**Who it is for**
A cooperative of fruit growers needs a tracked, battery-driven, radio-controlled crate transporter with a tipping load bed. Pickers now carry crates to the row ends by hand.

**Load**
- 400 kg of fruit, unevenly placed at times
- At least ten full crates, 600 x 400 x 170 mm, and as many folded ones, 34.5 mm thick
- At least two round 30-litre picking buckets: 344 mm across under the collar, 376 mm at the rim
- Bed floor no higher than 420 mm when down
- Tips backwards at least 15° under full load, within 10 s

**Size and mass**
- At most 1,400 mm wide and 3,300 mm long, fully equipped
- At most 500 kg with empty crates and buckets
- At least 75 mm clear under the hull

**Driving**
- At least 2.5 km/h on level grass
- Enters, climbs and holds a 25% grade loaded; brakes hold without power
- Turns on the spot on grass, loaded
- Eight-hour day, moving a quarter of the time
- 36 V supply, shared with the growers' other machines; 2,700 W of installed motor power

**Surroundings and safety**
- Wet grass, mud, dust, leaves, up to 35 °C; hosed down after work
- People work within reach: emergency stops to EN ISO 13850 at front and rear
- A dead machine can be towed, and its bed raised by hand

**Upkeep**
- The cooperative's own workshop changes tracks, wheels and sprockets with hand tools, using bearings and seals from any dealer

**Business**
- 30 machines a year
- Middle price: cost matters, but so does a long life
- The maker is a farm-machinery firm with welding, machining and sheet-metal shops. Foundries, forges, moulders, platers, hardeners, printing bureaus and electronics assemblers are within reach.

---

**What the orchard asks of the tracks**

I budget 442 kg for the machine with its empty crates and buckets, so it weighs 842 kg loaded, or 8.26 kN. On a 25% grade the slope takes 2.0 kN. I allow 11% of the force on the ground for rolling on grass, another 0.88 kN. At the track cords' radius of 126 mm that is 2.88 kN x 0.126 / 2 = 182 N m for each sprocket.

Turning on the spot is worse. With 770 mm of track on the ground, tracks 574 mm apart and a friction of 0.7, each sprocket needs about 300 N m for a short time.

**Crates first, then everything under them**

Ten crates in one layer, two abreast, make a bed 2 m long. With folded crates in front and buckets behind, the machine would reach about 3.7 m. Two layers of six fit a tray of 1,222 x 1,230 mm and carry twelve. The folded crates go on a front rack, and three rings behind the tray take buckets.

The bed must stay low, so the machinery lies between the tracks. The hull is a folded channel of 4 mm S355, 380 mm wide, with its floor 85 mm above the ground. The battery sits in front, because the payload's centre lies 220 mm behind the middle of the track's contact. The cylinder and power pack share an open middle bay, and the drives and electrics a closed rear one.

I would like 180 mm tracks, but the room beside the hull is only 162 mm, from the deck's ribs to its side cheeks. I take 150 mm tracks; their higher ground pressure stays open.

**Two motors in a narrow hull**

Each track gets its own 1,100 W motor; with a 500 W pump that makes the 2,700 W allowed. Laid crosswise, motor, brake and encoder measure 248 mm, and half the hull's inside is 186 mm. So they lie lengthwise on bevel-helical gearboxes.

The ratio is boxed in. At 50:1 the rated torque is 3.5 x 50 x 0.94 = 164 N m, too little for the grade. At 80:1 the motor's 4,000 rpm gives 2.4 km/h, too slow. At 64:1 I get 210 N m rated, 420 N m peak and 3.0 km/h. Full rated torque lasts up to 2.2 km/h, the motor's 3,000 rpm; above that it runs on field weakening. The spring-applied brake's 8 N m become 512 N m at the sprocket, where the grade asks 126.

The sprocket overhangs the hull, so its shaft runs in two 32008 taper roller bearings, set back to back in a turned housing that bolts through the hull into the gearbox. The hub sits on a 1:10 cone drawn up by an M16 bolt. I estimate that friction there carries 900 N m, and a key backs it up. The sprocket is laser-cut from 20 mm 42CrMo4 plate and hardened. Six M10 bolts hold it, so the wearing part comes off without pulling the hub.

**Keeping the track on**

Rollers fixed to the frame would be simpler, but a stone would then lift the frame onto one of them. I pair them on bogies that swing 5° each way. Each track frame is two 6 mm cheeks on two 60 x 60 x 4 mm tubes from the hull.

At peak torque in reverse the track pulls the idler back with 2 x 420 / 0.126 = 6.7 kN. A softly loaded idler would give way there and let the track jump. I cage the spring at 50 mm x 134 N/mm = 6.7 kN, so it should move only for stones and shocks. That leaves nothing for the spring's tolerance, so each caged force has to be measured and, where it falls short, made up with shims. After 50 mm of recoil it pushes with 13.4 kN, and nuts stop it. A bought grease adjuster sets the track's tension without changing that preload.

Rollers and idlers share one axle, with 6204 bearings and stock seals. The rollers are turned from bar. An idler turned from solid would start as a 20 kg billet, so I have it sand-cast in ductile iron with a thin web, then machined.

**Tipping a badly placed load**

The worst load is all 400 kg in the front row, 711 mm ahead of the hinge: 2.8 kN m, or about 3.1 with the deck and tray. The cylinder's lever is shortest with the deck down, 250 mm. A 40 mm bore at 80 bar gives 2.5 kN m and fails. A 50 mm bore gives 15.7 kN and, after friction, about 3.7 kN m.

An electric screw would avoid oil, but someone would have to wind it by hand against 12 kN on a dead machine. The power pack has a hand pump for that. Buckets and a full rear row can pull the load over the hinge, so a double counterbalance valve holds the cylinder both ways.

**A rack that meets the hill first**

Where a 25% slope begins, the hull just clears: its floor ends 310 mm ahead of the front roller, where the ground has risen 78 mm against 85. From there the nose rises at 17°. The rack reaches much further and would dig in. It therefore hangs on two sleeves and rides up on two more in curved slots. It needs about 16° there, and the slots give 18.5°. The arms' bare 4 mm edges would cut into the ground and wear away at the nose, so a stainless shoe, 30 mm wide and 8 mm thick, is welded under each.

**Thirty a year**

That volume pays for no press tools. Nearly everything is laser-cut, folded and welded, or turned from bar. The deck and tray are galvanised as weldments, the hull is powder-coated, and the rack is bare stainless steel because it scrapes the ground. Bores for hinge and bogie pins are reamed in line after welding. No reamer reaches the cylinder's lugs, so those are finished singly and welded on a mandrel, and their pins have 0.25 mm of play.

**Leads, hoses, assembly**

Battery leads run along the right of the middle bay and enter the rear bay through sealed rubber entries. Two hoses reach the cylinder in a wide U that gives as it swings. The electrics stand on one aluminium plate on rubber mounts, cooled by a filter fan.

The hull and track frames are welded and coated first. Springs, wheels and bogies follow, then the drives from above and their axles from outside. Battery, cylinder and electrics go in next, then the tracks with the grease let out, and last the deck, tray and rack.

**Check against the brief**

- Payload: the drive and tipping calculations use 400 kg; the deck's strength is to be tested. Crates and buckets: met by layout, with twelve full crates, twelve folded and three bucket rings. Crates must be lifted over a 92 mm rim.
- Width: met, 1,233 mm over the flared rim. Length: met, about 2,910 mm with the deck down.
- Bed floor: met, 373 mm. Ground clearance: met, 85 mm.
- Mass: 442 kg budgeted. My count piece by piece comes nearer 475, still under 500, but that leaves only 25 kg for the folding guard, the tail skids and the hose-proof hoods; to be weighed.
- Tipping: met by calculation, 20° in 8.4 s.
- Speed: met by calculation, 3.0 km/h.
- Grade: by calculation 182 of 210 N m, 189 if the machine weighs 475 kg, and 194 if the guard and skids bring it to 500. That last margin is 8% on a guessed rolling resistance, so the climb is still to be shown; the brakes hold. Entering it leaves only 7 mm under the hull, less where the tracks sink in. Turning: 300 of 420 N m. All three are to be tested on wet grass.
- Working day: about 930 W while moving and 100 W standing load come to 2.7 of the battery's 3.6 kWh; to be tested.
- Supply and power: met, 36 V and 2,700 W.
- Towing and raising by hand: provided by a brake-release knob on the rear wall and the hand pump.
- Upkeep: tracks, wheels and sprockets come off with spanners, but wheel bearings need a press. Each machine is therefore to come with a screw-driven bearing tool and sleeves, so that a spanner does the press's work; they aren't in the model yet, and add a little to the price. To be timed.
- Stops: one on the hood, close behind the folded crates, and two on the rear posts; to be assessed to EN ISO 13850. Heat, mud, dust and leaves: to be tested. Hosing: missed so far, as the fan and the outlet filter are IP54, proof against splashes but not jets; both need hose-proof hoods, and then a trial with the hose.
- People within reach: missed until the folding guard and the tail skids, both described below, are worked out.
- Price: not costed. Long life: not shown; the bearings' lives and the fatigue of the welds in deck and track frames have to be worked out.

Some weak spots remain. Loaded ground pressure is 8.26 kN / (2 x 770 x 150 mm) = 36 kPa, more than soft soil likes. Sinking and grip in mud are to be tested loaded; if they fail, the deck's side cheeks must move out to make room for wider tracks. The deck's ribs pass the hull 5.5 mm away, with no room for a finger gap, so the deck moves only while its key is held, and lowering is relieved at 30 bar. Neither saves the fingers of someone standing beside it, so a folding guard must keep hands out of that gap at every angle of the bed; its fit beside the tracks has to be worked out so that they still come off, and though it will hinder access to the middle bay, it must leave the hand pump and the bed's prop within reach. Full recoil puts 6.7 kN on each idler bearing, just over its static rating of about 6.6 kN, so a larger bearing or a shorter recoil must be settled before release. If all 400 kg stand in the rear row, their centre lies 236 mm behind the tracks' last contact, and the machine may tip backwards on a climb; that is to be tested. Tail skids behind the tracks must catch it before it goes over; their reach and height have to be worked out for this load on the 25% grade, bed down and bed raised, and they may scrape where a slope begins. The track frame's stiffness under side load is still only an estimate; it needs a proper calculation, then a measurement on the first frame.

The model that follows doesn't yet have the folding guard or the tail skids. Please let no machine be built for use until both are in it.

design.py (build123d, millimetres) builds the pieces and their assembly, and ends with product, the parts list, where each made piece names the folder of its shop programs. Its other words: bodies: what moves as one, the first standing still; joins: how the copies of a body hold; joints: a tree, each at 0 in the pose drawn; after: joints that move first; holds_by: the pair that keeps a setting, or hand, or load; stops: copies that meet at the end of a range; loops: pins that close a linkage; couples: gears, screws, belts and cables; followers: pushed along until they touch; rolls: how it runs on the floor; springs: their two ends; cables: drawn only; order: each copy with the way it comes from, and how far; show: about six seconds of the product at work; along: threaded on before the wire is fixed; prop: only held or worked on; carries: the load of its use; yearly: how many are made in a year; spec: the ratings, loads, sizes and flows of such a product; drives: what moves each axis; tools: tool points with their payload; unit: two parts of one bought reducer or screw. Part 1 of 4:

FILE: design.py
"""Tracked orchard crate transporter: two track drives, a tipping deck with its crate tray, and a front rack."""

from math import acos, atan2, cos, degrees, hypot, radians, sin, tan

from build123d import *


# The front is at -y and the machine's left at +x; y = 0 is the tray's front face with the deck down.
SIDES = (1, -1)
BASE = (Align.CENTER, Align.CENTER, Align.MIN)
HANG = (Align.CENTER, Align.CENTER, Align.MAX)
BEND = {2: 2, 3: 3, 4: 5, 5: 6, 6: 8, 8: 10}  # inside bend radius for each sheet thickness
CLEAR = {3: 3.4, 4: 4.5, 5: 5.5, 6: 6.6, 8: 9, 10: 11, 12: 14, 16: 17, 20: 21}  # clearance holes
LEAD_IN = 0.8
EDGE_BREAK = 0.3  # brushed by hand onto the cut edges of the sheets that hands meet; with edge=0 a piece is as the laser leaves it
PRESS, PRESS_CONE, PRESS_CUP, SLIP = 0.01, 0.025, 0.05, 0.04  # on the diameter: interference at ball bearings, taper cones and cups; play at a keyed seat
OVERSIZE, SEAL_OVERSIZE = 0.04, 0.2  # bushes and plugs, and shaft seals, are sold larger than their bores
STRADDLE = 0.2  # each side, where a bent piece goes between or over two welded walls

# Hull
HULL_HALF, HULL_T = 190, 4
HULL_IN = HULL_HALF - HULL_T
HULL_BOTTOM = 85  # ground clearance
FLOOR = HULL_BOTTOM + HULL_T
NOSE_Y, SKID, NOSE_STEP = -300, 17, 96  # the floor ends here and the front wall runs back to it as a skid; the side walls step up over their bends
HULL_EDGE = [(50, 345), (110, 345), (170, 323), (300, 323)]  # top edge of the open middle bay; the deck's beam lands on it 3 below the buffers' tops
DRAINS, WEEPS = (150, 16), 5  # floor holes of the open bays: x and diameter; weep holes of the drive bay
HULL_DIP = 132  # from the hood's top down to where that edge begins
BAY_FRONT, BAY_REAR, BAY_TOP = 320, 880, 335  # closed drive bay
BAY_MID, BAY_LONG = (BAY_FRONT + BAY_REAR) / 2, BAY_REAR - BAY_FRONT
FRAME_T, FRAME_RIM, COVER_T = 5, 22, 2  # cover frame and cover
GASKET_T, SPACER, WASHER_T = 6, (5.3, 8, 4), 1  # foam gasket, the spacers down to which it is squeezed, and the screws' sealing washers
COVER_SCREWS = [(s * (HULL_HALF - 13), k * (BAY_LONG / 2 - 13) / 1.5) for s in SIDES for k in (-1.5, -0.5, 0.5, 1.5)] + [(0, s * (BAY_LONG / 2 - 13)) for s in SIDES]
LEDGE_T, LEDGE_REACH, LEDGE_LONG = 8, 84, 90
LEDGE_STUD, LEDGE_SWITCH, LEDGE_OUT = 36, 68, 60  # its holes, from the side wall and from the drive wall
DOUBLER_T, DOUBLER_FRONT, DOUBLER_LOW, DOUBLER_TOP = 6, 480, 90, 255
NOTCH_HALF, NOTCH_Z = 42, 146  # the cylinder's way over the middle wall
EYE_T, EYE_HOLE, EYE_R, EYE_X, EYE_Z, EYE_UP = 8, 24, 20, 170, 125, 38  # lashing eyes; the front ones stand so far above the skid
KEY_HOLE = 38  # in each side wall, for the idler's inner bush and bolt
VENT, VENT_BORE, VENT_SCREWS, VENT_FLANGE, LOUVRE = 125, 116, 105, 6, (84, 6, 12)  # filter housings for a 120 mm fan; slots: long, wide, pitch
FAN_Z, FAN_DEEP, OUTLET_Z, OUTLET_DEEP = 162, 52, 264, 20  # air comes in low at the drive wall and leaves high at the rear wall
REAR_PANEL = {"left stop": (100, 262), "right stop": (-100, 262), "aerial": (130, 215)}  # x, z; M12 barrels in the rear wall

# Hood, and the battery box that leans with it
HOOD_Y, HOOD_Z, HOOD_SLOPE = -266, 430, 8
HOOD_WIDE, HOOD_LONG, HOOD_SKIRT, HOOD_T = 386, 345, 57, 2
HOOD_GAP, HOOD_LAP = 4.5, 28  # from the hood's top to the top edges of the cross walls and of the side walls
HOOD_SCREW_X, HOOD_SCREW_DROP = 130, 35
HOOD_PLAY, GROMMET = 2, (6, 9, 12, 2)  # between each end skirt and its wall; a grommet's soft lip takes it up at each screw: bore, hole, lip, its thickness
HOOD_STOP = (166, -310, 22.5)  # x, along the hood, hole; the front stop button faces up between the tracks' lanes
WELD_NUT = {6: (10, 5), 8: (14, 6.5)}  # DIN 928
BATTERY, BEARER_X, BEARER_YS, BEARER_TOP, BEARER_HEEL = (240, 280, 175), 90, (-530, -272), 168, (40, 30)  # it stands on two bearers that stiffen the skid
BATTERY_Y, BATTERY_TRAY_T, BATTERY_TRAY_HIGH, BATTERY_PAD_T = -416, 2, 30, 3
BATTERY_Z = BEARER_TOP + BATTERY_TRAY_T + BATTERY_PAD_T
BATTERY_TOP = BATTERY_Z + BATTERY[2]
POLE_BOSS, POLE_HIGH, POLES = 6, 22, {"plus": (-20, 52), "minus": (-90, 95), "data": (-60, 125)}  # on its top
FUSE_BAR, FUSE_CUBE, FUSE_STUDS = 4, 22, {"charge": -38, "main": -70}  # fuse holder on the plus pole
STRAP_T, STRAP_WIDE, STRAP_DROP, STRAP_SCREW = 6, 40, 48, 34
STRAP_PAD_T, STRAP_GAP = 10, 7  # foam under the strap, free and squeezed
STRAP_TOP = BATTERY_TOP + STRAP_GAP + STRAP_T
PANEL = {"isolator": (-535, 295, 22.5), "key": (-470, 300, 22.5), "antenna": (-305, 335, 12.5)}  # y, z, hole; right wall
CHARGE, SONAR = (-525, 300, 22.5), (-420, 290, 18.5)  # left wall, and both walls

# Track and wheels
TRACK_X, TRACK_WIDE, TRACK_LINKS = 287, 150, 37
CARCASS, CORD, TREAD = 22, 12, 18  # belt thickness, steel cords above its inner face, lug height
CORE_BAR, GUIDE_HIGH, GUIDE_X = (24, 26), 18, 19.5  # the rigid bars between the sprocket holes: along and across
LUG_FOOT, LUG_TOP = (44, 62), (30, 54)
RUN = CARCASS + TREAD  # height of the face that the rollers run on
SPROCKET_Y, SPROCKET_R, SPROCKET_T, TEETH = 780, 114, 20, 11
SPROCKET_Z = RUN + SPROCKET_R
TOOTH = [(105, 18.5), (117, 18.5), (136, 7)]  # radius, half width; a core bar lies on the root with 2 of play each way
IDLER_Y, IDLER_Z, IDLER_R = -183, 183, 95
IDLER_RIM, IDLER_WAIST, IDLER_WEB, IDLER_HUB = 83, 73, 7, 35
ROLLER_R, ROLLER_WAIST = 55, 32
WHEEL_HALF, WAIST_HALF = 45, 27
WHEEL_BEARING, BEARING_SEAT = (20, 47, 14), 21  # ISO 15 bearing 6204-2RS, and where its inner face lies
WHEEL_SEAL, WHEEL_CORE, WHEEL_FLOAT = (20, 47, 7), 40, 0.2  # DIN 3760 seal 20 x 47 x 7; the bore between the bearings, and its shoulders' play
BORE_CLIP = (49.5, 1.85, 1.75)  # DIN 472 47 x 1.75: groove diameter, groove width, ring
AXLE_HALF, AXLE_D, AXLE_TAP = 47, 25, 25
BOGIE_YS, BOGIE_Z, BOGIE_ARM, BOGIE_T, BOGIE_SWING = (100, 490), 115, 90, 6, 5
BOGIE_DROP = BOGIE_Z - RUN - ROLLER_R
BOGIE_HORN, HORN_FLAT = (45, 30), 20  # the end and length of the flat that meets the stop
BOGIE_BOSS, BOGIE_BUSH, BOGIE_SEAL, THRUST_WASHER = (40, 108.5), (20, 23, 25), (20, 28, 4), (20, 36, 1.5)
STOP_SIZE = (96, 20, 8)
STOP_Z = BOGIE_Z + BOGIE_HORN[0] * sin(radians(BOGIE_SWING)) + BOGIE_HORN[1] * cos(radians(BOGIE_SWING))

# Track frame and tensioner
BEAM_HALF, BEAM_T, ROOF_T, BEAM_TOP, BEAM_LOW, BEAM_FRONT, BEAM_REAR = 62, 6, 5, 235, 120, -42, 630
BEAM_IN, BEAM_ROOF = BEAM_HALF - BEAM_T, BEAM_TOP - ROOF_T - 4  # the top plate lies sunk between the cheeks, for its fillet welds
BEAM_LOBE, SLOT_RIM = 32, 20  # round a bogie's pin, and ahead of the idler's foremost place
MOUNT_YS, MOUNT_Z, MOUNT_TUBE, MOUNT_PAD = (18, 575), 192, (60, 60, 4), (140, 124)  # two tubes run from the hull through the inner cheek to the outer one
MOUNT_LONG, MOUNT_HOLE = TRACK_X + BEAM_IN - HULL_HALF, 25  # the adjuster's ram passes through the front tube
RECOIL, TAKE_UP = 50, 20  # idler's travel back and forward; forward it takes up 39 of the loop
BEAM_NOSE = TAKE_UP + SLOT_RIM  # the cheeks' noses stay inside the idler's rim at full recoil, clear of the track
TIE_T, TIE_Z, TIE_YS = 6, 155, (IDLER_Y - TAKE_UP, -58)  # a plate boxes the inner cheek's nose to the hull; the idler's axle and its flanged bushes bring it the side load of both ways
TIE_TAB, TIE_TABS, TAB_PLAY = (36, 4), (-165, -90), 0.3  # its tabs, long and deep, are plug welded in slots of the cheek
FORK_T, FORK_HIGH, FORK_BACK, FORK_TIP = 8, 50, 110, 18
FORK_END = IDLER_Y + FORK_BACK
SLIDE_BUSH = (26, 8, 34, 3)  # diameter, length, flange diameter, flange thickness
# 134 N/mm: 6.7 kN caged, against the 6.6 kN that the track puts on the idler at peak torque in reverse; 13.4 kN at full recoil, where two nuts on its rod stop it at any take-up
SPRING_WIRE, SPRING_D, SPRING_COILS, SPRING_FREE, SPRING_FITTED = 14, 70, 16.6, 390, 340
ADJUSTER_Y, ADJUSTER_D, ADJUSTER_FLANGE, ADJUSTER_TUBE, ADJUSTER_TAP = 58, 74, 24, (40, 164), 30  # the grease cylinder is the spring's front seat and its guide
ADJUSTER_RAM, ADJUSTER_IN, ADJUSTER_VALVE, VALVE_HOLE = 22, 65, 9, 24  # ram and its depth in the barrel; the grease valve's place, and its hole in the outer cheek
ADJUSTER_FOOT = (50, 8)  # the ram's foot spreads the spring's force over the fork's back, and stays clear of the front tube at full recoil
SEAT_T, SEAT_PILOT, SEAT_SPIGOT, SEAT_THROAT = 6, (40, 10), (44, 8), 36  # the rear seat's spigot lies in a keyhole of the spring wall
SEAT_Y = ADJUSTER_Y + ADJUSTER_FLANGE + SPRING_FITTED
SPRING_WALL_Y, SPRING_WALL_T, SPRING_WALL_LOW = SEAT_Y + SEAT_T, 10, 156
ROD_Y, ROD_LONG = ADJUSTER_Y + ADJUSTER_TUBE[1] - ADJUSTER_TAP + 2, 275
RECOIL_NUT_Y, THIN_NUT = SEAT_Y - SEAT_PILOT[1] - RECOIL, 10
SADDLE_Y, SADDLE_LONG, SADDLE_T, SADDLE_TOP, SADDLE_DROP = 450, 80, 5, 248, 58
SADDLE_SCREW, SLIDER_SCREWS = (60, 44), 50  # spacing and drop of the screws in the saddle's outer leg, spacing of the slider's
SLIDER, SLIDER_NOSE, SLIDER_WEB = (22, 160, 23), 10, 10

# Drive axle, measured outward from the hull's inner wall
TAPER = (40, 68, 19, 14.5)  # ISO 355 bearing 32008: bore, outside, width, cup width
CUP_BACKS, SEAL = (11, 42), (50, 72, 8)  # DIN 3760 seal 50 x 72 x 8
SPIGOT, SPIGOT_LONG, HOUSING_FLANGE, HOUSING_FLANGE_T, HOUSING_D, HOUSING_END, HOUSING_PCD = 80, 8, 132, 12, 90, 73, 110
SHAFT_START, SHAFT_IN, THREAD_FROM, THREAD_TO, RELIEF = -100, 35, -20, -7, (37.7, 4)  # the shaft nut stands clear of the housing, for a hook spanner
COLLAR_FROM, COLLAR_TO, SHAFT_END, SHAFT_TAP = CUP_BACKS[1] + TAPER[2], 77, 133, 36
GEAR_KEY, HUB_KEY, KEY_DEPTH, KEYWAY = (10, 8, 70, -60), (10, 8, 45, 106), 5, 3.3  # DIN 6885 keys: wide, high, long, middle; depth in shaft and hub
HUB_FROM, HUB_TO, HUB_D, HUB_PILOT, HUB_NOSE, HUB_GUARD, HUB_PCD = 69, 135, 138, 70, 64, 94, 116
# DIN 1448 shaft end, cone 1:10, 40 x 54. Its M16 bolt draws the hub on with 75 kN, so that friction alone carries 900 N m against the brake's 512; the key only backs it up
CONE, CONE_FROM, CONE_DRAW, HUB_BOLT = 10, COLLAR_TO + 2, 0.04, (16, 40)  # taper, where the hub's bore begins, interference on the diameter, bolt
SPROCKET_FROM = TRACK_X - HULL_IN - SPROCKET_T / 2
END_WASHER, BONDED_SEAL = (56, 12), (10.7, 16, 1.5)
FLANGE_GASKET, FLANGE_GAP = 0.5, 0.44  # the gasket, free and squeezed
FLANGE_TOP = HULL_T + DOUBLER_T + HOUSING_FLANGE_T
GEARBOX, GEARBOX_FRONT, GEARBOX_AXIS, GEARBOX_STUD, GEARBOX_RECESS, RATIO = (177, 120, 130), 115, 66, 42, 22, 64
MOTOR_D, MOTOR_LONG, MOTOR_FLANGE_T, MOTOR_PCD, MOTOR_SPIGOT, MOTOR_SHAFT = 110, 165, 12, 130, 95, 19
MOTOR_BOX = (68, 105, 135)  # terminal box: from the axis, from and to along it
BRAKE_D, BRAKE_LONG, BRAKE_PCD = 103, 49.8, 90
YOKE_AT, YOKE_BAR, YOKE_REACH, YOKE_SWING = 39, (10, 8), 116, 7  # the brake's hand release: its pivot along the brake, its bar, length and degrees
RELEASE_Y, RELEASE_LONG, RELEASE_DISC, RELEASE_STROKE, GUIDE_WIDE = 466, 440, (50, 6), 12, 30  # a screw through the rear wall pushes both hand releases
RELEASE_SWITCH = (19, 2)  # above the screw, and its gap to the disc; it opens the stop chain within 4 of the stroke, before the yokes lift the brakes
KNOB = (40, 26, 14, 13, 14)  # DIN 6336 star knob: across, high, hub, hub's height, thread
ENCODER_D, ENCODER_LONG, ENCODER_SCREWS, ENCODER_BORE = 50, 24, 64, 12
ENCODER_HUB, ENCODER_PLAY = 18, 0.02  # its hollow shaft, which slides over the motor's tail
CLAMP_D, CLAMP_LONG, CLAMP_AT, CLAMP_SLIT = 28, 8, ENCODER_LONG + 1, 1  # the slit clamping collar at that shaft's end
CLAMP_SCREW, CLAMP_ARM, CLAMP_SEAT = (3, 10), 9.5, 4  # the screw across the slit; from the axis; its head, from the slit's middle

# Deck and tipping
PIVOT_Y, PIVOT_Z, EAR_R = 925, 300, 40
EAR_X, EAR_T = 171, 6  # the second ear under each hinge boss
TIP, TIP_MOST = 2.5, 20
DECK_Z, DECK_HALF, DECK_LONG, DECK_T, CHEEK, LIP, LIP_HALF = 370, 370, 980, 4, 68, 30, 357
TAIL, DECK_WINDOW, DECK_WINDOW_Y = 48, (290, 500), 610  # rear flange, and the opening over the drive bay
CHEEK_RISE = 140  # the cheeks rise to the tail over this length, clear of the reamer for the hinge
LUG_T, LUG_GAP, RIB_DEEP, RIB_KNEE, RIB_TIP = 8, 35, 100, 260, 16
HINGE_X, HINGE_BOSS, HINGE_BUSH = 178, (50, 30), (25, 28, 25)
RIB_X = HINGE_X + LUG_GAP / 2
SHIM = (25, 35, 2)  # DIN 988; shims locate the left hinge and the cylinder's foot, and the right hinge and the rod's eye float
PROP_Y, PROP_Z, PROP_T, PROP_WIDE, PROP_EYE, PROP_PAD = 205, 300, 8, 30, 20, (40, 36, 12)  # service prop inside the right wall
PROP_PLAY, PROP_HORN, PROP_SLEEVE = 2, (16, 28), (13, 20, 9)  # under the beam at full tip; the horn that leans on the beam's front
PIN_D, PIN_PLAY, PIN_GRIP = 25, 0.03, LUG_GAP + 2 * LUG_T  # 25 H8/f7
MANDREL_PLAY = 0.25  # of the cylinder's two pins, whose lugs are reamed singly and then welded on a mandrel
PIN_RIM, PIN_RIM_T, PIN_LOCK = 12, 5, 6.5  # a pin's flange and its locking screw, from the shank
CROSS_Y, CROSS_TUBE = BAY_FRONT - LEDGE_OUT, (60, 40, 3)
RAM_EYE_DROP, RAM_Y, RAM_Z = 72, -127, 140
RAM_BORE, RAM_ROD, RAM_TUBE, RAM_CLOSED, RAM_STROKE, RAM_EYE = 50, 30, 60, 405, 200, (50, 30)
RAM_STOP = 30  # a stop tube on the rod ends the stroke at the deck's full tip
VALVE, VALVE_HOSES, ELBOW, NIPPLE = (70, 40, 36), (11, 25), (22, 22, 24), (14, 13)  # hose nipples: apart and up; a nipple's length, and the link pipe's height
RAM_NECK, RAM_BASE, RAM_PISTON, RAM_PORTS, G38_D = 29, 22, 40, (55, 291), 16.7  # G 3/8 ports
BUFFER, MOUNT, MOUNT_TAP, SWITCH_GAP = (40, 20, 23), (30, 20, 20), 7, 5.5  # rest buffer and electrics mount: across, high, stud; the deck switch's gap
REST_Z = DECK_Z - DECK_T - CROSS_TUBE[1] - BUFFER[1]
PACK_X, PACK_Y, PACK_Z, PACK_BLOCK, PACK_BOLTS = 120, -50, 272, (70, 90), 40
PACK_MOTOR, PACK_TANK, TANK_SPIGOT = (80, 125), (124, 185), (80, 16)
TANK_BEADS, MOTOR_CAP = (56, 68, 80), 30  # beads round the tank; the seam of the motor's end cap
PACK_WIDE, PACK_PORTS, HAND_PUMP, PUMP_SOCKET = 110, [(-26, 33), (-4, 33)], (-18, -27), 55  # on the block's inner face: y and z; the slant of the pump lever's socket
HOSE_D, FERRULE = 10.5, 45  # SAE 100R7 thermoplastic hose DN5, 210 bar, least bend radius 30; its straight crimped ends

# Tray, posts and bucket rail
TRAY_WIDE, TRAY_LONG, TRAY_RIM, TRAY_T = 1222, 1230, 92, 3
TRAY_FLARE = (14, 22)  # the rim's top edge leans out: length, degrees
TRAY_WINDOW, TRAY_BRIDGE = (450, 280), (360, 120)  # the rear windows are bridged over the deck's edge: x, wide
RUNNER_X, RUNNER_T, RUNNER_FROM, RUNNER_DEEP = 374.5, 5, 420, 48
TRAY_BOLTS = [(s * 330, y) for s in SIDES for y in (38, 845)]
TRAY_STUD, CLIP_STUD, TRAY_WASHER = (8, 20, 9), (4, 12, 5.5), (8.4, 24, 2)  # ISO 13918 PT weld studs: thread, length, flange; they leave the tray's floor flat
POST_LEG, POST_TIP, POST_KNEE, POST_TOPS, POST_FOOT = 95, 42, 440, (608, 595), 7
RAIL_TUBE, RAIL_Z, RAIL_BOLT = (20, 40, 3), 565, 28
RAIL_FOOT = (32, 150, 12)
RAIL_HALF, RAIL_Y = TRAY_WIDE / 2 - TRAY_T, TRAY_LONG - TRAY_T + RAIL_FOOT[2] + RAIL_TUBE[0] / 2
RING_D, RING_HIGH, RING_T, RING_PITCH, RING_TOP, RING_GAP = 355, 40, 5, 400, 565, 1
RING_Y = RAIL_Y + RAIL_TUBE[0] / 2 + RING_D / 2
RING_ARM_CRANK, RING_ARM_PAST = (20, 65), 20  # a side arm drops from the rail to the ring between these distances, and runs so far past the ring's middle
STATION, STATION_AT, STATION_HOLES, STATION_GLAND = (68, 53), (565, 270), (40, 54), (13.5, 20)  # stop stations behind the rear posts: size, x and z, fixing, gland
CLIP, CLIP_X, CLIP_YS, CLIP_Z, CLIP_XS = (5, 10, 1.2, 9), 55, (1060, 1180), 45, (150, 480)  # P-clips of their leads: bore, wide, thick, to the stud; under the tray and on its rear rim
CRATE, CRATE_PITCH, FOLDED_HIGH = (598, 398, 170), (601, 401), 34.5
CRATE_SEAMS, CRATE_CATCH = [(-165, 0), (-30, 15), (132, 0)], (70, 6, 105)  # in a folding crate's base: the hinges' seams, place and slant; the catches' notches, long, high, place
BUCKET_DEEP, BUCKET_ABOVE, BUCKET_RIM, BUCKET_FOOT = 330, 68, 188, 152
HANDLES = [(-47, 24), (195, 4)]  # turn and droop: the left handle hangs behind its ring, and the right one lies over the rail

# Rack
RACK_Y, RACK_Z, RACK_SLOPE = -1225, 148, 5.5
ARM_X, ARM_T, ARM_NOSE, ARM_NOSE_TOP, ARM_TAB, ARM_DEEP, ARM_END = HULL_HALF + 1, 4, (-38, -4), 52, 34, (40, 70), 830
ARM_PIVOT, ARM_BOLTS, ARM_EYE, RACK_FLOAT = 780, (35, -35), 22, 18.5  # the rack hangs on the upper sleeves and floats up from the lower ones
RACK_PAD, RACK_SLEEVE, LARGE_WASHER, SLEEVE_PLAY = (110, 40, 12), (13, 20, 6), (13, 37, 3), 0.3
CRADLE_HALF, CRADLE_FROM, CRADLE_LONG, CRADLE_HIGH, CRADLE_T, FLARE, FLARE_ANGLE = 413, 152, 265, 303, 3, 20, 30
END_STOP_HALF, END_STOP_LIP, END_STOP_SCREW = 197, 16, 172
RACK_SHOE = (30, 90, 8)  # wide, long, thick; under the nose of each arm

# Electrics
SHELF, SHELF_Y, SHELF_WINDOW = (324, 500, 6), 597, (0, 465, 136, 90)
SHELF_Z = SPROCKET_Z + GEARBOX[1] / 2 + MOUNT[1]
SHELF_TOP = SHELF_Z + SHELF[2]
LEDGE_Y = BAY_FRONT + HULL_T + LEDGE_OUT
SHELF_MOUNTS = [(s * x, y) for x, y in ((HULL_IN - LEDGE_STUD, LEDGE_Y), (HULL_IN - GEARBOX_AXIS, SPROCKET_Y + GEARBOX_STUD)) for s in SIDES]
FOOT, FOOT_T, STUD_HIGH, SOCKET_HIGH = 12, 4, 22, 8
UNITS = {  # body size, power studs, signal sockets, places on the plate
    "fuse": ((34, 84, 22), [(0, -25), (0, 25)], [], [(-138, 456), (89, 450)]),
    "contactor": ((46, 56, 44), [(-8, -14), (-8, 14)], [(14, -8), (14, 8)], [(-130, 572)]),
    "pump contactor": ((46, 56, 44), [(-8, -14), (-8, 14)], [(14, 0)], [(135, 450)]),
    "precharge": ((30, 60, 20), [(0, -20), (0, 20)], [(0, 0)], [(-94, 465)]),
    "bus": ((24, 86, 20), [(0, -30), (0, 0), (0, 30)], [], [(-82, 578)]),
    "converter": ((64, 80, 30), [], [(-18, -24), (18, -24), (-18, 24), (18, 24), (0, 0)], [(122, 575)]),
    "safety": ((45, 84, 44), [], [(x, y) for x in (-11, 11) for y in range(-32, 33, 16)], [(-22, 580)]),
    "receiver": ((56, 80, 30), [], [(-14, -24), (-14, 0), (14, 24)], [(40, 580)]),
    "modem": ((70, 36, 24), [], [(0, 0), (22, 0)], [(0, 382)]),
    "controller": ((96, 130, 36), [(-32, -50), (32, -50)], [(-30, 45), (0, 45), (30, 45), (34, -10)], [(108, 730), (-108, 730)]),
}
SAFETY_PLUGS = ("front stop", "coil", "mirror", "right stop", "right torque", "release", "radio", "left stop", "left torque", "board")
PHASE_PLUG, STOP_PLUG = (30, 30, 50), 44
BOARD, BOARD_Y, STANDOFF = (104, 176, 1.6), 748, 8
BOARD_HOLES = [(s * x, y) for s in SIDES for x, y in ((46, -82), (34, 10), (46, 82))]
BOARD_PLUGS = {name: (x, y) for x, names in ((-43, ("supply", "safety", "right brake", "right CAN", "battery CAN", "right sonar", "modem")), (43, ("pump", "valves", "left brake", "left CAN", "radio", "left sonar", "deck switch"))) for name, y in zip(names, range(-63, 64, 21))} | {"fan": (32, -79)}
LANE = 18  # spacing of the holes in a cable entry plate
LARGE_WAYS, SMALL_WAYS = (5, 10, 5, 5), (6, 5)  # each row grips two cables of this size, from the bottom up
BOX_ENTRY, BAY_ENTRY = (-152, 240), (80, 284)  # x and depth under the hood's top; x each side and z
MID_Y, LOOM_Z, PUMP_Z, ENTRY_RIM = MOUNT_YS[0] - MOUNT_TUBE[0] / 2, 235, 180, 12  # the middle wall's front face, and its entries for the loom and the pump's leads


def bent(points, thick):
    """Section of a bent sheet: the points run along one face, and the metal lies to their left."""
    near = [Vector(p) for p in points]
    ways = [(b - a).normalized() for a, b in zip(near, near[1:])]
    lefts = [Vector(-w.Y, w.X) for w in ways]
    far = [p + (a + b) * (thick / (1 + a.dot(b))) for p, a, b in zip(near, lefts[:1] + lefts, lefts + lefts[-1:])]
    with BuildSketch() as section:
        Polygon(*near, *far[::-1], align=None)
        for k in range(1, len(near) - 1):
            inner, outer = (far[k], near[k]) if ways[k - 1].cross(ways[k]).Z > 0 else (near[k], far[k])
            fillet(section.vertices().sort_by_distance(inner)[0], BEND[thick])
            fillet(section.vertices().sort_by_distance(outer)[0], BEND[thick] + thick)
    return section.sketch


def outline(*corners):
    """A face through the corners; a third number rounds that corner."""
    area = sum(a[0] * b[1] - a[1] * b[0] for a, b in zip(corners, corners[1:] + corners[:1]))
    with BuildSketch() as face:
        Polygon(*[c[:2] for c in corners[:: 1 if area > 0 else -1]], align=None)
        for c in corners:
            if len(c) > 2:
                fillet(face.vertices().sort_by_distance((c[0], c[1], 0))[0], c[2])
    return face.sketch


def turned(*corners):
    """Half section (radius, z) of a round piece; a third number chamfers that square corner."""
    points = []
    for k, c in enumerate(corners):
        here = Vector(c[:2])
        ends = (corners[k - 1], corners[(k + 1) % len(corners)])
        points += [here + (Vector(e[:2]) - here).normalized() * c[2] for e in ends] if len(c) > 2 else [here]
    return Plane.XZ * outline(*[(p.X, p.Y) for p in points])


def pan(wide, long, high, thick, flare=(0, 0)):
    """A sheet with four sides folded up, standing on z = 0, with a relief in each corner."""
    zone, out, up = BEND[thick] + thick, flare[0] * sin(radians(flare[1])), flare[0] * cos(radians(flare[1]))
    with BuildPart() as folded:
        for plane, across, along in ((Plane.XZ, wide, long), (Plane.YZ, long, wide)):
            half = [(across / 2, 0), (across / 2, high - up)] + [(across / 2 + out, high)] * bool(out)
            section = bent([(-x, z) for x, z in half[::-1]] + half, thick)
            extrude(plane * section, along / 2 - zone - 1, both=True)
            with BuildSketch(plane):
                add(section)
                Rectangle(2 * across, 2 * (zone + 1), mode=Mode.SUBTRACT)
            extrude(amount=along / 2 - thick - 0.3, both=True)
    return folded.part


def cut_edges(sheet, thick, holes=False):
    """Where a sheet's two faces meet the cuts round its outline and windows and, if asked for, its round holes."""
    through = {e for e in sheet.edges().filter_by(GeomType.LINE) if abs(e.length - thick) < 0.001}
    cuts = [f for f in sheet.faces() if through & set(f.edges()) and 2 * f.area < thick * f.outer_wire().length]
    rims = [e for f in cuts for e in f.edges() if e not in through and (holes or not e.is_closed)]
    return [e for e in rims if rims.count(e) == 1]


def across(x, y, z, way=1):
    """A place whose z lies along +x or -x, and whose x points to the rear."""
    return Location(Plane((x, y, z), x_dir=(0, 1, 0), z_dir=(way, 0, 0)))


def along(x, y, z, way=1):
    """A place whose z lies along +y or -y."""
    return Location(Plane((x, y, z), x_dir=(1, 0, 0), z_dir=(0, way, 0)))


def spot(place, x=0, y=0, z=0):
    return (place * Pos(x, y, z)).position


def side_view(place, y, z):
    p = spot(place, 0, y, z)
    return p.Y, p.Z


def ring_of(pcd, count, start=0):
    return [(pcd / 2 * cos(radians(start + 360 * k / count)), pcd / 2 * sin(radians(start + 360 * k / count))) for k in range(count)]


def grid_of(long, wide):
    return [(a * long / 2, b * wide / 2) for a in SIDES for b in SIDES]


HOOD = Pos(0, HOOD_Y, HOOD_Z) * Rot(HOOD_SLOPE, 0, 0)
DECK = Pos(0, PIVOT_Y, PIVOT_Z) * Rot(-TIP, 0, 0) * Pos(0, -PIVOT_Y, DECK_Z - PIVOT_Z)
RACK = Pos(0, RACK_Y, RACK_Z) * Rot(RACK_SLOPE, 0, 0)
BOX_REAR = -HOOD_T - HOOD_PLAY  # the battery box's outer face, measured along the hood
FRONT_WALL, BOX_WALL = -BOX_REAR - HOOD_LONG, BOX_REAR - HULL_T  # the front faces of its two walls
SKID_Y = NOSE_Y - HULL_T * sin(radians(SKID))  # where the skid's underside ends
SKID_END = side_view(HOOD.inverse(), SKID_Y, HULL_BOTTOM)
KNEE_Z = SKID_END[1] + (SKID_END[0] - FRONT_WALL) * tan(radians(SKID + HOOD_SLOPE))  # the front wall's bend, from the hood's top
PROP_REACH = side_view(Rot(TIP_MOST, 0, 0), PROP_Y - PIVOT_Y, PROP_Z - PIVOT_Z)  # the prop's pivot as the fully tipped deck sees it, from the hinge
RAM_TOP = spot(DECK, 0, CROSS_Y, -RAM_EYE_DROP)
RAM_ANGLE, RAM_OUT = degrees(atan2(RAM_TOP.Z - RAM_Z, RAM_TOP.Y - RAM_Y)), hypot(RAM_TOP.Z - RAM_Z, RAM_TOP.Y - RAM_Y) - RAM_CLOSED
RAM = Pos(0, RAM_Y, RAM_Z) * Rot(RAM_ANGLE, 0, 0) * Rot(0, 0, 90)


def wall_depth(y):
    """How far a leaning wall reaches from the hood's top to the floor."""
    return (spot(HOOD, 0, y, 0).Z - FLOOR) / cos(radians(HOOD_SLOPE))


def skid_y(z, inside=0):
    """Where the skid's underside, or a face so far inside it, comes to that height."""
    return SKID_Y - (z - HULL_BOTTOM) / tan(radians(SKID)) + inside / sin(radians(SKID))


def wall_outline(top, bottom):
    corner = BEND[HULL_T] + 1
    return outline((-HULL_IN, top), (-HULL_IN, bottom + corner), (corner - HULL_IN, bottom), (HULL_IN - corner, bottom), (HULL_IN, bottom + corner), (HULL_IN, top))


def pin_lock(d):
    return Pos(-d / 2 - PIN_LOCK, 0)


def entry_window(rows):
    return 2 * LANE + 2, rows * LANE + 4


# ---------------------------------------------------------------- hull


def axle_holes():
    with BuildSketch() as holes:
        with Locations((SPROCKET_Y, SPROCKET_Z)):
            Circle(SPIGOT / 2 + 0.15)
            with Locations(*ring_of(HOUSING_PCD, 4, 45)):
                Circle(CLEAR[10] / 2)
    return holes.sketch


def tube_windows(*ys):
    with BuildSketch() as windows:
        with Locations(*[(y, MOUNT_Z) for y in ys]):
            RectangleRounded(MOUNT_TUBE[0] + 0.3, MOUNT_TUBE[1] + 0.3, 2 * MOUNT_TUBE[2])
    return windows.sketch


def vent_holes(z):
    with BuildSketch() as holes:
        with Locations((0, z - FLOOR)):
            Circle(VENT_BORE / 2)
            with Locations(*grid_of(VENT_SCREWS, VENT_SCREWS)):
                Circle(4 / 2)
    return holes.sketch


def make_hull_tub(edge=EDGE_BREAK):
    nose = [(NOSE_Y, 0), (NOSE_Y, NOSE_STEP), (skid_y(NOSE_STEP), NOSE_STEP), (*side_view(HOOD, FRONT_WALL, KNEE_Z), BEND[HULL_T] + HULL_T)]
    ear = EAR_R + 2
    with BuildPart() as tub:
        extrude(Plane.XZ * bent([(-HULL_HALF, HOOD_Z), (-HULL_HALF, HULL_BOTTOM), (HULL_HALF, HULL_BOTTOM), (HULL_HALF, HOOD_Z)], HULL_T), PIVOT_Y + 100, both=True)
        side = outline(*nose, side_view(HOOD, FRONT_WALL, -HOOD_LAP), side_view(HOOD, BOX_REAR, -HOOD_LAP), (*side_view(HOOD, BOX_REAR, -HULL_DIP), 8),
                       *[(*p, 20) for p in HULL_EDGE], (BAY_FRONT, BAY_TOP), (BAY_REAR + 2, BAY_TOP), (BAY_REAR + 10, PIVOT_Z + ear), (PIVOT_Y + ear, PIVOT_Z + ear, EAR_R),
                       (PIVOT_Y + ear, PIVOT_Z - 25, EAR_R), (BAY_REAR + 6, SPROCKET_Z, 20), (BAY_REAR + 6, 0))
        extrude(Plane.YZ * side, HULL_HALF, both=True, mode=Mode.INTERSECT)
        with BuildSketch(Plane.YZ):  # holes of both walls
            with Locations((PIVOT_Y, PIVOT_Z)):
                Circle(HINGE_BOSS[0] / 2 + 0.15)
            add(axle_holes())
            with Locations((IDLER_Y, IDLER_Z)):
                Circle(KEY_HOLE / 2)
            with Locations(*[side_view(RACK, ARM_PIVOT, z) for z in ARM_BOLTS]):
                Circle(CLEAR[12] / 2)
            with Locations((BATTERY_Y, STRAP_TOP - STRAP_SCREW)):
                Circle(CLEAR[6] / 2)
            with Locations(SONAR[:2]):
                Circle(SONAR[2] / 2)
        extrude(amount=HULL_HALF, both=True, mode=Mode.SUBTRACT)
        with BuildSketch(Plane.YZ):  # power pack and charging socket
            with Locations(*[(PACK_Y + s * PACK_BOLTS / 2, PACK_Z) for s in SIDES]):
                Circle(CLEAR[10] / 2)
            with Locations(CHARGE[:2]):
                Circle(CHARGE[2] / 2)
        extrude(amount=HULL_HALF, mode=Mode.SUBTRACT)
        with BuildSketch(Plane.YZ):  # service panel, and room for the tip of the prop's bolt
            for y, z, d in (*PANEL.values(), (PROP_Y, PROP_Z, CLEAR[12])):
                with Locations((y, z)):
                    Circle(d / 2)
        extrude(amount=-HULL_HALF, mode=Mode.SUBTRACT)
        with Locations(*[(s * DRAINS[0], y, FLOOR) for s in SIDES for y in (NOSE_Y + 40, -180, BAY_FRONT - 25)]):  # the battery box and the open bay drain
            Hole(DRAINS[1] / 2, HULL_T)
        with Locations((0, BAY_FRONT + 20, FLOOR), (0, BAY_REAR - 20, FLOOR)):  # the fan's air blows out through the weep holes
            Hole(WEEPS / 2, HULL_T)
        if edge:
            chamfer(cut_edges(tub.part, HULL_T, holes=True), edge)
    return tub.part


def make_front_wall(edge=EDGE_BREAK):  # its lower half is bent back as the skid
    with BuildPart() as wall:
        extrude(Plane.YZ * bent([(FRONT_WALL, -HOOD_GAP), (FRONT_WALL, KNEE_Z), SKID_END], HULL_T), HULL_IN, both=True)
        with Locations(*[along(s * HOOD_SCREW_X, FRONT_WALL, -HOOD_SCREW_DROP, -1) for s in SIDES]):
            Hole(CLEAR[6] / 2, HULL_T)
        if edge:
            chamfer(cut_edges(wall.part, HULL_T), edge)
    return wall.part


def make_battery_wall():
    with BuildPart() as wall:
        extrude(wall_outline(-HOOD_GAP, -wall_depth(BOX_WALL)), HULL_T)
        with BuildSketch():
            with Locations(*[(s * HOOD_SCREW_X, -HOOD_SCREW_DROP) for s in SIDES]):
                Circle(CLEAR[6] / 2)
            with Locations((BOX_ENTRY[0], -BOX_ENTRY[1])):
                RectangleRounded(*entry_window(4), 6)
        extrude(amount=HULL_T, mode=Mode.SUBTRACT)
    return wall.part


def make_battery_bearer():
    (front, rear), (heel, high) = BEARER_YS, BEARER_HEEL
    toe = FLOOR + (skid_y(FLOOR, HULL_T) - front) * tan(radians(SKID))
    with BuildPart() as bearer:
        extrude(outline((rear + heel, FLOOR), (rear + heel, FLOOR + HULL_T), (rear, FLOOR + high, 10), (rear, BEARER_TOP), (front, BEARER_TOP), (front, toe), (skid_y(FLOOR, HULL_T), FLOOR)), HULL_T / 2, both=True)
    return bearer.part


def make_drive_wall():
    with BuildPart() as wall:
        extrude(wall_outline(BAY_TOP - FLOOR, 0), HULL_T)
        with BuildSketch():
            for s, rows in ((-1, 4), (1, 2)):
                with Locations((s * BAY_ENTRY[0], BAY_ENTRY[1] - FLOOR)):
                    RectangleRounded(*entry_window(rows), 6)
            add(vent_holes(FAN_Z))
        extrude(amount=HULL_T, mode=Mode.SUBTRACT)
    return wall.part


def make_rear_wall():
    with BuildPart() as wall:
        extrude(wall_outline(BAY_TOP - FLOOR, 0), HULL_T)
        with BuildSketch():
            add(vent_holes(OUTLET_Z))
            with Locations(*[(x, z - FLOOR) for x, z in REAR_PANEL.values()]):
                Circle(12.5 / 2)
            with Locations((0, SPROCKET_Z - FLOOR)):
                Circle(CLEAR[8] / 2)
        extrude(amount=HULL_T, mode=Mode.SUBTRACT)
    return wall.part


def make_middle_wall():  # takes the front mounts' moment across the hull
    corner, mount, loom = BEND[HULL_T] + 1, MOUNT_Z + MOUNT_TUBE[1] / 2, LOOM_Z + entry_window(4)[1] / 2 + ENTRY_RIM
    with BuildPart() as wall:
        with BuildSketch():
            add(outline((-HULL_IN, FLOOR + corner), (corner - HULL_IN, FLOOR), (HULL_IN - corner, FLOOR), (HULL_IN, FLOOR + corner), (HULL_IN, mount), (NOTCH_HALF, mount, 12), (NOTCH_HALF, NOTCH_Z, 20),
                        (-NOTCH_HALF, NOTCH_Z, 20), (BOX_ENTRY[0] + 36, loom, 20), (-HULL_IN, loom)))
            for place, rows in (((BOX_ENTRY[0], LOOM_Z), 4), ((BAY_ENTRY[0], PUMP_Z), 2)):
                with Locations(place):
                    RectangleRounded(*entry_window(rows), 6, mode=Mode.SUBTRACT)
        extrude(amount=HULL_T)
    return wall.part


def make_doubler():  # stiffens the side wall under the rear mount and the axle
    with BuildPart() as plate:
        with BuildSketch():
            add(outline((DOUBLER_FRONT, DOUBLER_LOW, 15), (BAY_REAR, DOUBLER_LOW, 15), (BAY_REAR, DOUBLER_TOP, 15), (DOUBLER_FRONT, DOUBLER_TOP, 15)))
            add(axle_holes(), mode=Mode.SUBTRACT)
            add(tube_windows(MOUNT_YS[1]), mode=Mode.SUBTRACT)
        extrude(amount=DOUBLER_T / 2, both=True)
    return plate.part


def make_hinge_ear():
    wall, top = BAY_REAR - PIVOT_Y, BAY_TOP - PIVOT_Z
    with BuildPart() as ear:
        with BuildSketch():
            add(outline((wall, top), (wall, -2 * EAR_R), (top, -top, 30), (top, top, 30)))
            Circle(HINGE_BOSS[0] / 2 + 0.15, mode=Mode.SUBTRACT)
        extrude(amount=EAR_T / 2, both=True)
    return ear.part


def lid(thick, hole, window):
    with BuildPart() as plate:
        with BuildSketch():
            RectangleRounded(2 * HULL_HALF, BAY_LONG, 4)
            if window:
                RectangleRounded(2 * (HULL_HALF - FRAME_RIM), BAY_LONG - 2 * FRAME_RIM, 12, mode=Mode.SUBTRACT)
            with Locations(*COVER_SCREWS):
                Circle(hole / 2, mode=Mode.SUBTRACT)
        extrude(amount=thick)
    return plate.part


def make_cover_frame():
    return lid(FRAME_T, 5, True)


def make_cover_gasket():
    return lid(GASKET_T, SPACER[1], True)


def make_cover():
    return lid(COVER_T, CLEAR[5], False)


def make_ledge():  # lies in a corner of the drive wall, and carries a rest buffer or a mount of the electrics plate
    with BuildPart() as ledge:
        with BuildSketch():
            add(outline((0, -6), (-6, 0), (8 - LEDGE_REACH, 0), (-LEDGE_REACH, -LEDGE_LONG / 3), (-LEDGE_REACH, -LEDGE_LONG, 20), (0, -LEDGE_LONG)))
            for x, d in ((LEDGE_STUD, 8), (LEDGE_SWITCH, 12.5)):
                with Locations((-x, -LEDGE_OUT)):
                    Circle(d / 2, mode=Mode.SUBTRACT)
        extrude(amount=LEDGE_T / 2, both=True)
    return ledge.part


def make_lashing_eye():
    with BuildPart() as eye:
        with BuildSketch():
            add(outline((0, -EYE_R - 6), (2 * EYE_R, -EYE_R, EYE_R - 4), (2 * EYE_R, EYE_R, EYE_R - 4), (0, EYE_R + 6)))
            with Locations((EYE_R, 0)):
                Circle(EYE_HOLE / 2, mode=Mode.SUBTRACT)
        extrude(amount=EYE_T / 2, both=True)
    return eye.part


def lug(*corners):
    with BuildPart() as plate:
        with BuildSketch():
            add(outline(*corners))
            Circle(PIN_D / 2, mode=Mode.SUBTRACT)
            with Locations(pin_lock(PIN_D)):
                Circle(5 / 2, mode=Mode.SUBTRACT)
        extrude(amount=LUG_T / 2, both=True)
    return plate.part


def make_floor_lug():
    return lug((-92, FLOOR - RAM_Z), (27, FLOOR - RAM_Z), (27, 27, 26), (-20, 27, 26), (-92, FLOOR - RAM_Z + 10))


def sleeve(outer, bore, long):
    with BuildPart() as boss:
        revolve(turned((bore / 2, -long / 2, LEAD_IN), (outer / 2, -long / 2, LEAD_IN), (outer / 2, long / 2, LEAD_IN), (bore / 2, long / 2, LEAD_IN)), Axis.Z)
    return boss.part


def make_hinge_boss():
    return sleeve(HINGE_BOSS[0], HINGE_BUSH[1], HINGE_BOSS[1])


def tapped_pad(size, holes, thread):
    with BuildPart() as pad:
        with BuildSketch():
            RectangleRounded(size[0], size[1], 8)
            with Locations(*holes):
                Circle(thread / 2, mode=Mode.SUBTRACT)
        extrude(amount=size[2])
    return pad.part


def make_rack_pad():
    return tapped_pad(RACK_PAD, [(z, 0) for z in ARM_BOLTS], 12)


def make_prop_pad():
    return tapped_pad(PROP_PAD, [(0, 0)], 12)


def make_deck_prop():  # lies forward on the middle wall, and swings up until its horn leans on the tipped deck's beam
    half, shoulder = PROP_WIDE / 2, REST_Z + BUFFER[1] - PIVOT_Z - PROP_REACH[1] - PROP_PLAY
    face = PIVOT_Y + PROP_REACH[0] - (CROSS_Y - CROSS_TUBE[0] / 2)
    back, tip = face + PROP_HORN[0], shoulder + PROP_HORN[1]
    with BuildPart() as prop:
        with BuildSketch():
            add(outline((0, half), (-shoulder, half, 3), (-shoulder, -face, 2), (-tip, -face, 4), (-tip, -back, 8), (10 - shoulder, -back, 10), (35 - shoulder, -half, 10), (0, -half)))
            Circle(PROP_EYE)
            Circle((PROP_SLEEVE[1] + SLEEVE_PLAY) / 2, mode=Mode.SUBTRACT)
        extrude(amount=PROP_T / 2, both=True)
    return prop.part


def make_battery_tray():
    return pan(BATTERY[0] + 2 * BATTERY_TRAY_T + 1, BATTERY[1] + 2 * BATTERY_TRAY_T + 1, BATTERY_TRAY_HIGH, BATTERY_TRAY_T)


def make_battery_pad():
    with BuildPart() as pad:
        with BuildSketch():
            RectangleRounded(BATTERY[0] - 4, BATTERY[1] - 4, 6)
        extrude(amount=BATTERY_PAD_T)
    return pad.part


def make_strap_pad():
    with BuildPart() as pad:
        Box(BATTERY[0] - 20, STRAP_WIDE, STRAP_PAD_T)
    return pad.part


def make_battery_strap():
    half = HULL_IN - STRADDLE
    with BuildPart() as strap:
        extrude(Plane.XZ * bent([(half, -STRAP_DROP), (half, 0), (-half, 0), (-half, -STRAP_DROP)], STRAP_T), STRAP_WIDE / 2, both=True)
        with Locations(across(0, 0, -STRAP_SCREW)):
            Hole(6 / 2)
    return strap.part

def make_hood(edge=EDGE_BREAK):
    with BuildPart() as hood:
        add(pan(HOOD_WIDE, HOOD_LONG, HOOD_SKIRT, HOOD_T), rotation=(180, 0, 0))  # its corners keep their bend reliefs
        with Locations(*[along(s * HOOD_SCREW_X, 0, -HOOD_SCREW_DROP) for s in SIDES]):
            Hole(GROMMET[1] / 2)
        with Locations((HOOD_STOP[0], HOOD_STOP[1] + HOOD_LONG / 2)):
            Hole(HOOD_STOP[2] / 2, HOOD_T)
        if edge:
            chamfer(cut_edges(hood.part, HOOD_T), edge)
    return hood.part


def make_hood_grommet():  # the skirt's outer face lies on z = 0
    bore, hole, lip, thick = GROMMET
    with BuildPart() as grommet:
        revolve(turned((bore / 2, thick), (lip / 2, thick, 1), (lip / 2, 0), (hole / 2, 0), (hole / 2, -HOOD_T), (lip / 2, -HOOD_T), (lip / 2, -HOOD_T - thick, 1), (bore / 2, -HOOD_T - thick)), Axis.Z)
    return grommet.part


# ---------------------------------------------------------------- running gear


def cheek_outline():
    lobes = [p for y in BOGIE_YS for p in ((y - 62, BEAM_LOW, 10), (y - 24, BOGIE_Z - BEAM_LOBE, 20), (y + 24, BOGIE_Z - BEAM_LOBE, 20), (y + 62, BEAM_LOW, 10))]
    with BuildSketch() as face:
        add(outline((BEAM_FRONT - 20, BEAM_TOP, 40), (IDLER_Y - BEAM_NOSE, IDLER_Z + 23, 16), (IDLER_Y - BEAM_NOSE, IDLER_Z - 25, 16), (IDLER_Y + 60, BEAM_LOW, 30), *lobes, (BEAM_REAR, BEAM_LOW, 20), (BEAM_REAR, BEAM_TOP, 4)))
        with Locations((IDLER_Y + (RECOIL - TAKE_UP) / 2 - 0.1, IDLER_Z)):
            SlotCenterToCenter(RECOIL + TAKE_UP - 0.2, SLIDE_BUSH[0] + 0.4, mode=Mode.SUBTRACT)
        with Locations(*[(y, BOGIE_Z) for y in BOGIE_YS]):
            Circle(BOGIE_BUSH[0] / 2, mode=Mode.SUBTRACT)
    return face.sketch


def make_frame_cheek(edge=EDGE_BREAK):
    with BuildPart() as cheek:
        with BuildSketch():
            add(cheek_outline())
            with Locations((ADJUSTER_Y + ADJUSTER_VALVE, IDLER_Z)):  # for the grease gun
                Circle(VALVE_HOLE / 2, mode=Mode.SUBTRACT)
            with Locations(*[Pos(y, BOGIE_Z) * pin_lock(BOGIE_BUSH[0]) for y in BOGIE_YS]):
                Circle(5 / 2, mode=Mode.SUBTRACT)
            with Locations(*[(SADDLE_Y + s * SADDLE_SCREW[0] / 2, SADDLE_TOP - SADDLE_SCREW[1]) for s in SIDES]):
                Circle(5 / 2, mode=Mode.SUBTRACT)
        extrude(amount=BEAM_T / 2, both=True)
        if edge:
            chamfer(cut_edges(cheek.part, BEAM_T), edge)
    return cheek.part


def make_inner_cheek():
    with BuildPart() as cheek:
        with BuildSketch():
            add(cheek_outline())
            add(tube_windows(*MOUNT_YS), mode=Mode.SUBTRACT)
            with Locations(*[(y, TIE_Z) for y in TIE_TABS]):
                SlotOverall(TIE_TAB[0] + TIE_T + 2 * TAB_PLAY, TIE_T + TAB_PLAY, mode=Mode.SUBTRACT)
        extrude(amount=BEAM_T / 2, both=True)
    return cheek.part


def make_nose_tie():
    cheek = TRACK_X - BEAM_HALF
    with BuildPart() as tie:
        with BuildSketch():
            add(outline((HULL_HALF, TIE_YS[0] - cheek + HULL_HALF), (cheek, TIE_YS[0]), (cheek, TIE_YS[1]), (HULL_HALF, TIE_YS[1])))
            with Locations(*[(cheek, y) for y in TIE_TABS]):
                Rectangle(2 * TIE_TAB[1], TIE_TAB[0])
        extrude(amount=TIE_T / 2, both=True)
    return tie.part


def make_frame_top():
    with BuildPart() as top:
        Box(2 * BEAM_IN, BEAM_REAR - BEAM_FRONT - 8, ROOF_T, align=(Align.CENTER, Align.MIN, Align.MIN))
    return top.part


def make_spring_wall():
    top, low, corner = BEAM_ROOF - IDLER_Z, SPRING_WALL_LOW - IDLER_Z, 6
    with BuildPart() as wall:
        with BuildSketch():
            add(outline((-BEAM_IN, low), (BEAM_IN, low), (BEAM_IN, top - corner), (BEAM_IN - corner, top), (corner - BEAM_IN, top), (-BEAM_IN, top - corner)))
            Circle(SEAT_SPIGOT[0] / 2 + 0.25, mode=Mode.SUBTRACT)
            Rectangle(SEAT_THROAT, -low, align=(Align.CENTER, Align.MAX), mode=Mode.SUBTRACT)  # the caged spring comes up from below with its nuts
        extrude(amount=SPRING_WALL_T)
    return wall.part


def make_bogie_stop():
    with BuildPart() as stop:
        with BuildSketch():
            RectangleRounded(STOP_SIZE[0], STOP_SIZE[1], 2)
        extrude(amount=STOP_SIZE[2])
    return stop.part


def box_tube(wide, high, wall, long):
    with BuildPart() as tube:
        with BuildSketch(Plane.YZ):
            RectangleRounded(wide, high, 2 * wall)
            RectangleRounded(wide - 2 * wall, high - 2 * wall, wall, mode=Mode.SUBTRACT)
        extrude(amount=long / 2, both=True)
    return tube.part


def make_mount_stub():
    with BuildPart() as stub:
        add(box_tube(*MOUNT_TUBE, MOUNT_LONG))
        with Locations(along(TRACK_X - HULL_HALF - MOUNT_LONG / 2, 0, IDLER_Z - MOUNT_Z)):
            Hole(MOUNT_HOLE / 2)
    return stub.part


def make_mount_pad():  # stiffens the side wall round the front tube
    with BuildPart() as pad:
        with BuildSketch():
            with Locations((MOUNT_YS[0], MOUNT_Z)):
                RectangleRounded(*MOUNT_PAD, 15)
            add(tube_windows(MOUNT_YS[0]), mode=Mode.SUBTRACT)
        extrude(amount=DOUBLER_T / 2, both=True)
    return pad.part


def make_bogie_plate():
    tip, low = BOGIE_ARM + 22, -BOGIE_DROP - 22
    (end, high), ridge = BOGIE_HORN, BOGIE_HORN[1] + HORN_FLAT * tan(radians(BOGIE_SWING))
    with BuildPart() as plate:
        with BuildSketch():
            add(outline((end, high), (end - HORN_FLAT, ridge), (HORN_FLAT - end, ridge), (-end, high), (-tip, -8, 20), (-tip, low, 20), (-55, low, 20), (0, -30, 40), (55, low, 20), (tip, low, 20), (tip, -8, 20)))
            Circle(BOGIE_BOSS[0] / 2 + 0.15, mode=Mode.SUBTRACT)
            with Locations(*[(s * BOGIE_ARM, -BOGIE_DROP) for s in SIDES]):
                Circle(CLEAR[10] / 2, mode=Mode.SUBTRACT)
        extrude(amount=BOGIE_T / 2, both=True)
    return plate.part


def make_bogie_boss():  # a wiper seal lies in each end
    end, seal = BOGIE_BOSS[1] / 2, BOGIE_BOSS[1] / 2 - BOGIE_SEAL[2]
    half = [(BOGIE_BOSS[0] / 2, end, LEAD_IN), (BOGIE_SEAL[1] / 2, end, 0.5), (BOGIE_SEAL[1] / 2, seal), (BOGIE_BUSH[1] / 2, seal, LEAD_IN)]
    with BuildPart() as boss:
        revolve(turned(*half, *[(c[0], -c[1], *c[2:]) for c in half[::-1]]), Axis.Z)
    return boss.part


def headed_pin(d, grip, play=PIN_PLAY):
    """The flange bears on z = 0; a screw through it keeps the pin in and from turning."""
    r, end = (d - play) / 2, -grip - 2
    with BuildPart() as pin:
        revolve(turned((0, end), (r, end, 1), (r, 0), (d / 2 + PIN_RIM, 0), (d / 2 + PIN_RIM, PIN_RIM_T, LEAD_IN), (0, PIN_RIM_T)), Axis.Z)
        with Locations(pin_lock(d) * Pos(0, 0, PIN_RIM_T)):
            Hole(CLEAR[5] / 2)
    return pin.part


def make_bogie_pin():
    return headed_pin(BOGIE_BUSH[0], 2 * BEAM_HALF)


def wheel_bore():
    """Corners of the bore from +z to -z: on each side a seal's seat, a circlip groove and a bearing's seat with its shoulder."""
    r, clip, shoulder = (WHEEL_BEARING[1] - PRESS) / 2, BEARING_SEAT + WHEEL_BEARING[2], BEARING_SEAT - WHEEL_FLOAT
    mouth = [(WHEEL_SEAL[1] / 2, WHEEL_HALF, LEAD_IN), (WHEEL_SEAL[1] / 2, clip + BORE_CLIP[1])]
    half = [*mouth, (BORE_CLIP[0] / 2, clip + BORE_CLIP[1]), (BORE_CLIP[0] / 2, clip), (r, clip), (r, shoulder), (WHEEL_CORE / 2, shoulder)]
    return half + [(c[0], -c[1], *c[2:]) for c in half[::-1]]


def make_roller():
    half = [(ROLLER_R, -WHEEL_HALF, 2), (ROLLER_R, -WAIST_HALF), (ROLLER_WAIST, -WAIST_HALF)]
    with BuildPart() as roller:
        revolve(turned(*half, *[(c[0], -c[1], *c[2:]) for c in half[::-1]], *wheel_bore()), Axis.Z)
    return roller.part


def idler_dish():
    """The cast recess of the +z side, with its draft and fillets."""
    top = WHEEL_HALF + 5
    return Plane.XZ * outline((IDLER_HUB, top), (IDLER_HUB + 2, IDLER_WEB, 6), (IDLER_WAIST - 12, IDLER_WEB, 6), (IDLER_WAIST - 10, WHEEL_HALF - 8, 4), (IDLER_RIM - 1, WHEEL_HALF - 7, 3), (IDLER_RIM, top))


def make_idler():
    half = [(IDLER_R, -WHEEL_HALF, 2), (IDLER_R, -WAIST_HALF), (IDLER_WAIST, -WAIST_HALF)]
    with BuildPart() as idler:
        revolve(turned(*half, *[(c[0], -c[1], *c[2:]) for c in half[::-1]], *wheel_bore()), Axis.Z)
        for dish in (idler_dish(), idler_dish().mirror(Plane.XY)):
            revolve(dish, Axis.Z, mode=Mode.SUBTRACT)
    return idler.part


def make_wheel_axle():
    r = (WHEEL_BEARING[0] + PRESS) / 2
    half = [(0, AXLE_TAP - AXLE_HALF), (5, AXLE_TAP - AXLE_HALF), (5, -AXLE_HALF), (r, -AXLE_HALF, LEAD_IN), (r, -BEARING_SEAT), (AXLE_D / 2, -BEARING_SEAT)]
    with BuildPart() as axle:
        revolve(turned(*half, *[(c[0], -c[1], *c[2:]) for c in half[::-1]]), Axis.Z)
    return axle.part


def make_fork():
    half = AXLE_HALF + FORK_T
    with BuildPart() as fork:
        extrude(bent([(half, -FORK_TIP), (half, FORK_BACK), (-half, FORK_BACK), (-half, -FORK_TIP)], FORK_T), FORK_HIGH / 2, both=True)
        with Locations(across(0, 0, 0)):
            Hole(CLEAR[10] / 2)
        with Locations(along(0, FORK_BACK, 0)):
            Hole(CLEAR[12] / 2, FORK_T)
    return fork.part


def make_slide_bush():
    d, long, flange, thick = SLIDE_BUSH
    with BuildPart() as bush:
        revolve(turned((CLEAR[10] / 2, 0), (d / 2, 0, LEAD_IN), (d / 2, long), (flange / 2, long), (flange / 2, long + thick, LEAD_IN), (CLEAR[10] / 2, long + thick)), Axis.Z)
    return bush.part


def make_spring_seat():
    bore, top, (spigot, long) = CLEAR[20] / 2, SEAT_T + SEAT_PILOT[1], SEAT_SPIGOT
    with BuildPart() as seat:
        revolve(turned((bore, -long), (spigot / 2, -long, LEAD_IN), (spigot / 2, 0), (SPRING_D / 2, 0, LEAD_IN), (SPRING_D / 2, SEAT_T), (SEAT_PILOT[0] / 2, SEAT_T), (SEAT_PILOT[0] / 2, top, 1), (bore, top)), Axis.Z)
    return seat.part


def make_adjuster_barrel():  # grease behind the ram tensions the track, and letting it out frees the track
    (d, long), bore, deep, flat = ADJUSTER_TUBE, ADJUSTER_RAM / 2 + 0.05, ADJUSTER_IN + RECOIL + 5, 24
    with BuildPart() as barrel:
        revolve(turned((bore, 0, LEAD_IN), (ADJUSTER_D / 2, 0, 1), (ADJUSTER_D / 2, ADJUSTER_FLANGE), (d / 2, ADJUSTER_FLANGE), (d / 2, long, 3), (20 / 2, long),
                       (20 / 2, long - ADJUSTER_TAP), (0, long - ADJUSTER_TAP), (0, deep), (bore, deep)), Axis.Z)
        with Locations((flat, 0, 0)):
            Box(ADJUSTER_D, ADJUSTER_D, 2 * ADJUSTER_VALVE, align=(Align.MIN, Align.CENTER, Align.MIN), mode=Mode.SUBTRACT)
        extrude(Plane(across(flat, 0, ADJUSTER_VALVE)) * hexagon(14), 12)  # grease valve with its nipple
        with Locations(across(flat + 12, 0, ADJUSTER_VALVE)):
            Cylinder(3.25, 9, align=BASE)
    return barrel.part


def make_adjuster_ram():
    r, long, (foot, thick) = ADJUSTER_RAM / 2, ADJUSTER_Y + ADJUSTER_IN - FORK_END, ADJUSTER_FOOT
    with BuildPart() as ram:
        revolve(turned((12 / 2, 0), (foot / 2, 0), (foot / 2, thick, 1), (r, thick), (r, long, 1.5), (0, long), (0, AXLE_TAP), (12 / 2, AXLE_TAP)), Axis.Z)
        fillet(ram.edges().filter_by(GeomType.CIRCLE).filter_by_position(Axis.Z, thick, thick).sort_by(SortBy.RADIUS)[0], 3)
    return ram.part


def ring(bore, outer, long):
    with BuildPart() as plain:
        with BuildSketch():
            Circle(outer / 2)
            Circle(bore / 2, mode=Mode.SUBTRACT)
        extrude(amount=long)
    return plain.part


def wrapped_bush(bore, outer, long):
    return ring(bore, outer + OVERSIZE, long)


def make_recoil_spring():
    return ring(SPRING_D - 2 * SPRING_WIRE, SPRING_D, SPRING_FITTED)


def make_saddle():
    half = BEAM_HALF + STRADDLE + SADDLE_T
    with BuildPart() as saddle:
        extrude(Plane.XZ * bent([(half, -SADDLE_DROP), (half, 0), (-half, 0), (-half, -SADDLE_DROP)], SADDLE_T), SADDLE_LONG / 2, both=True)
        fillet(saddle.edges().filter_by(Axis.X).group_by(Axis.Z)[0], 6)
        with Locations(*[across(half, s * SADDLE_SCREW[0] / 2, -SADDLE_SCREW[1]) for s in SIDES]):
            Hole(CLEAR[5] / 2, SADDLE_T)
        with Locations(*[(0, s * SLIDER_SCREWS / 2) for s in SIDES]):
            Hole(5 / 2)
    return saddle.part
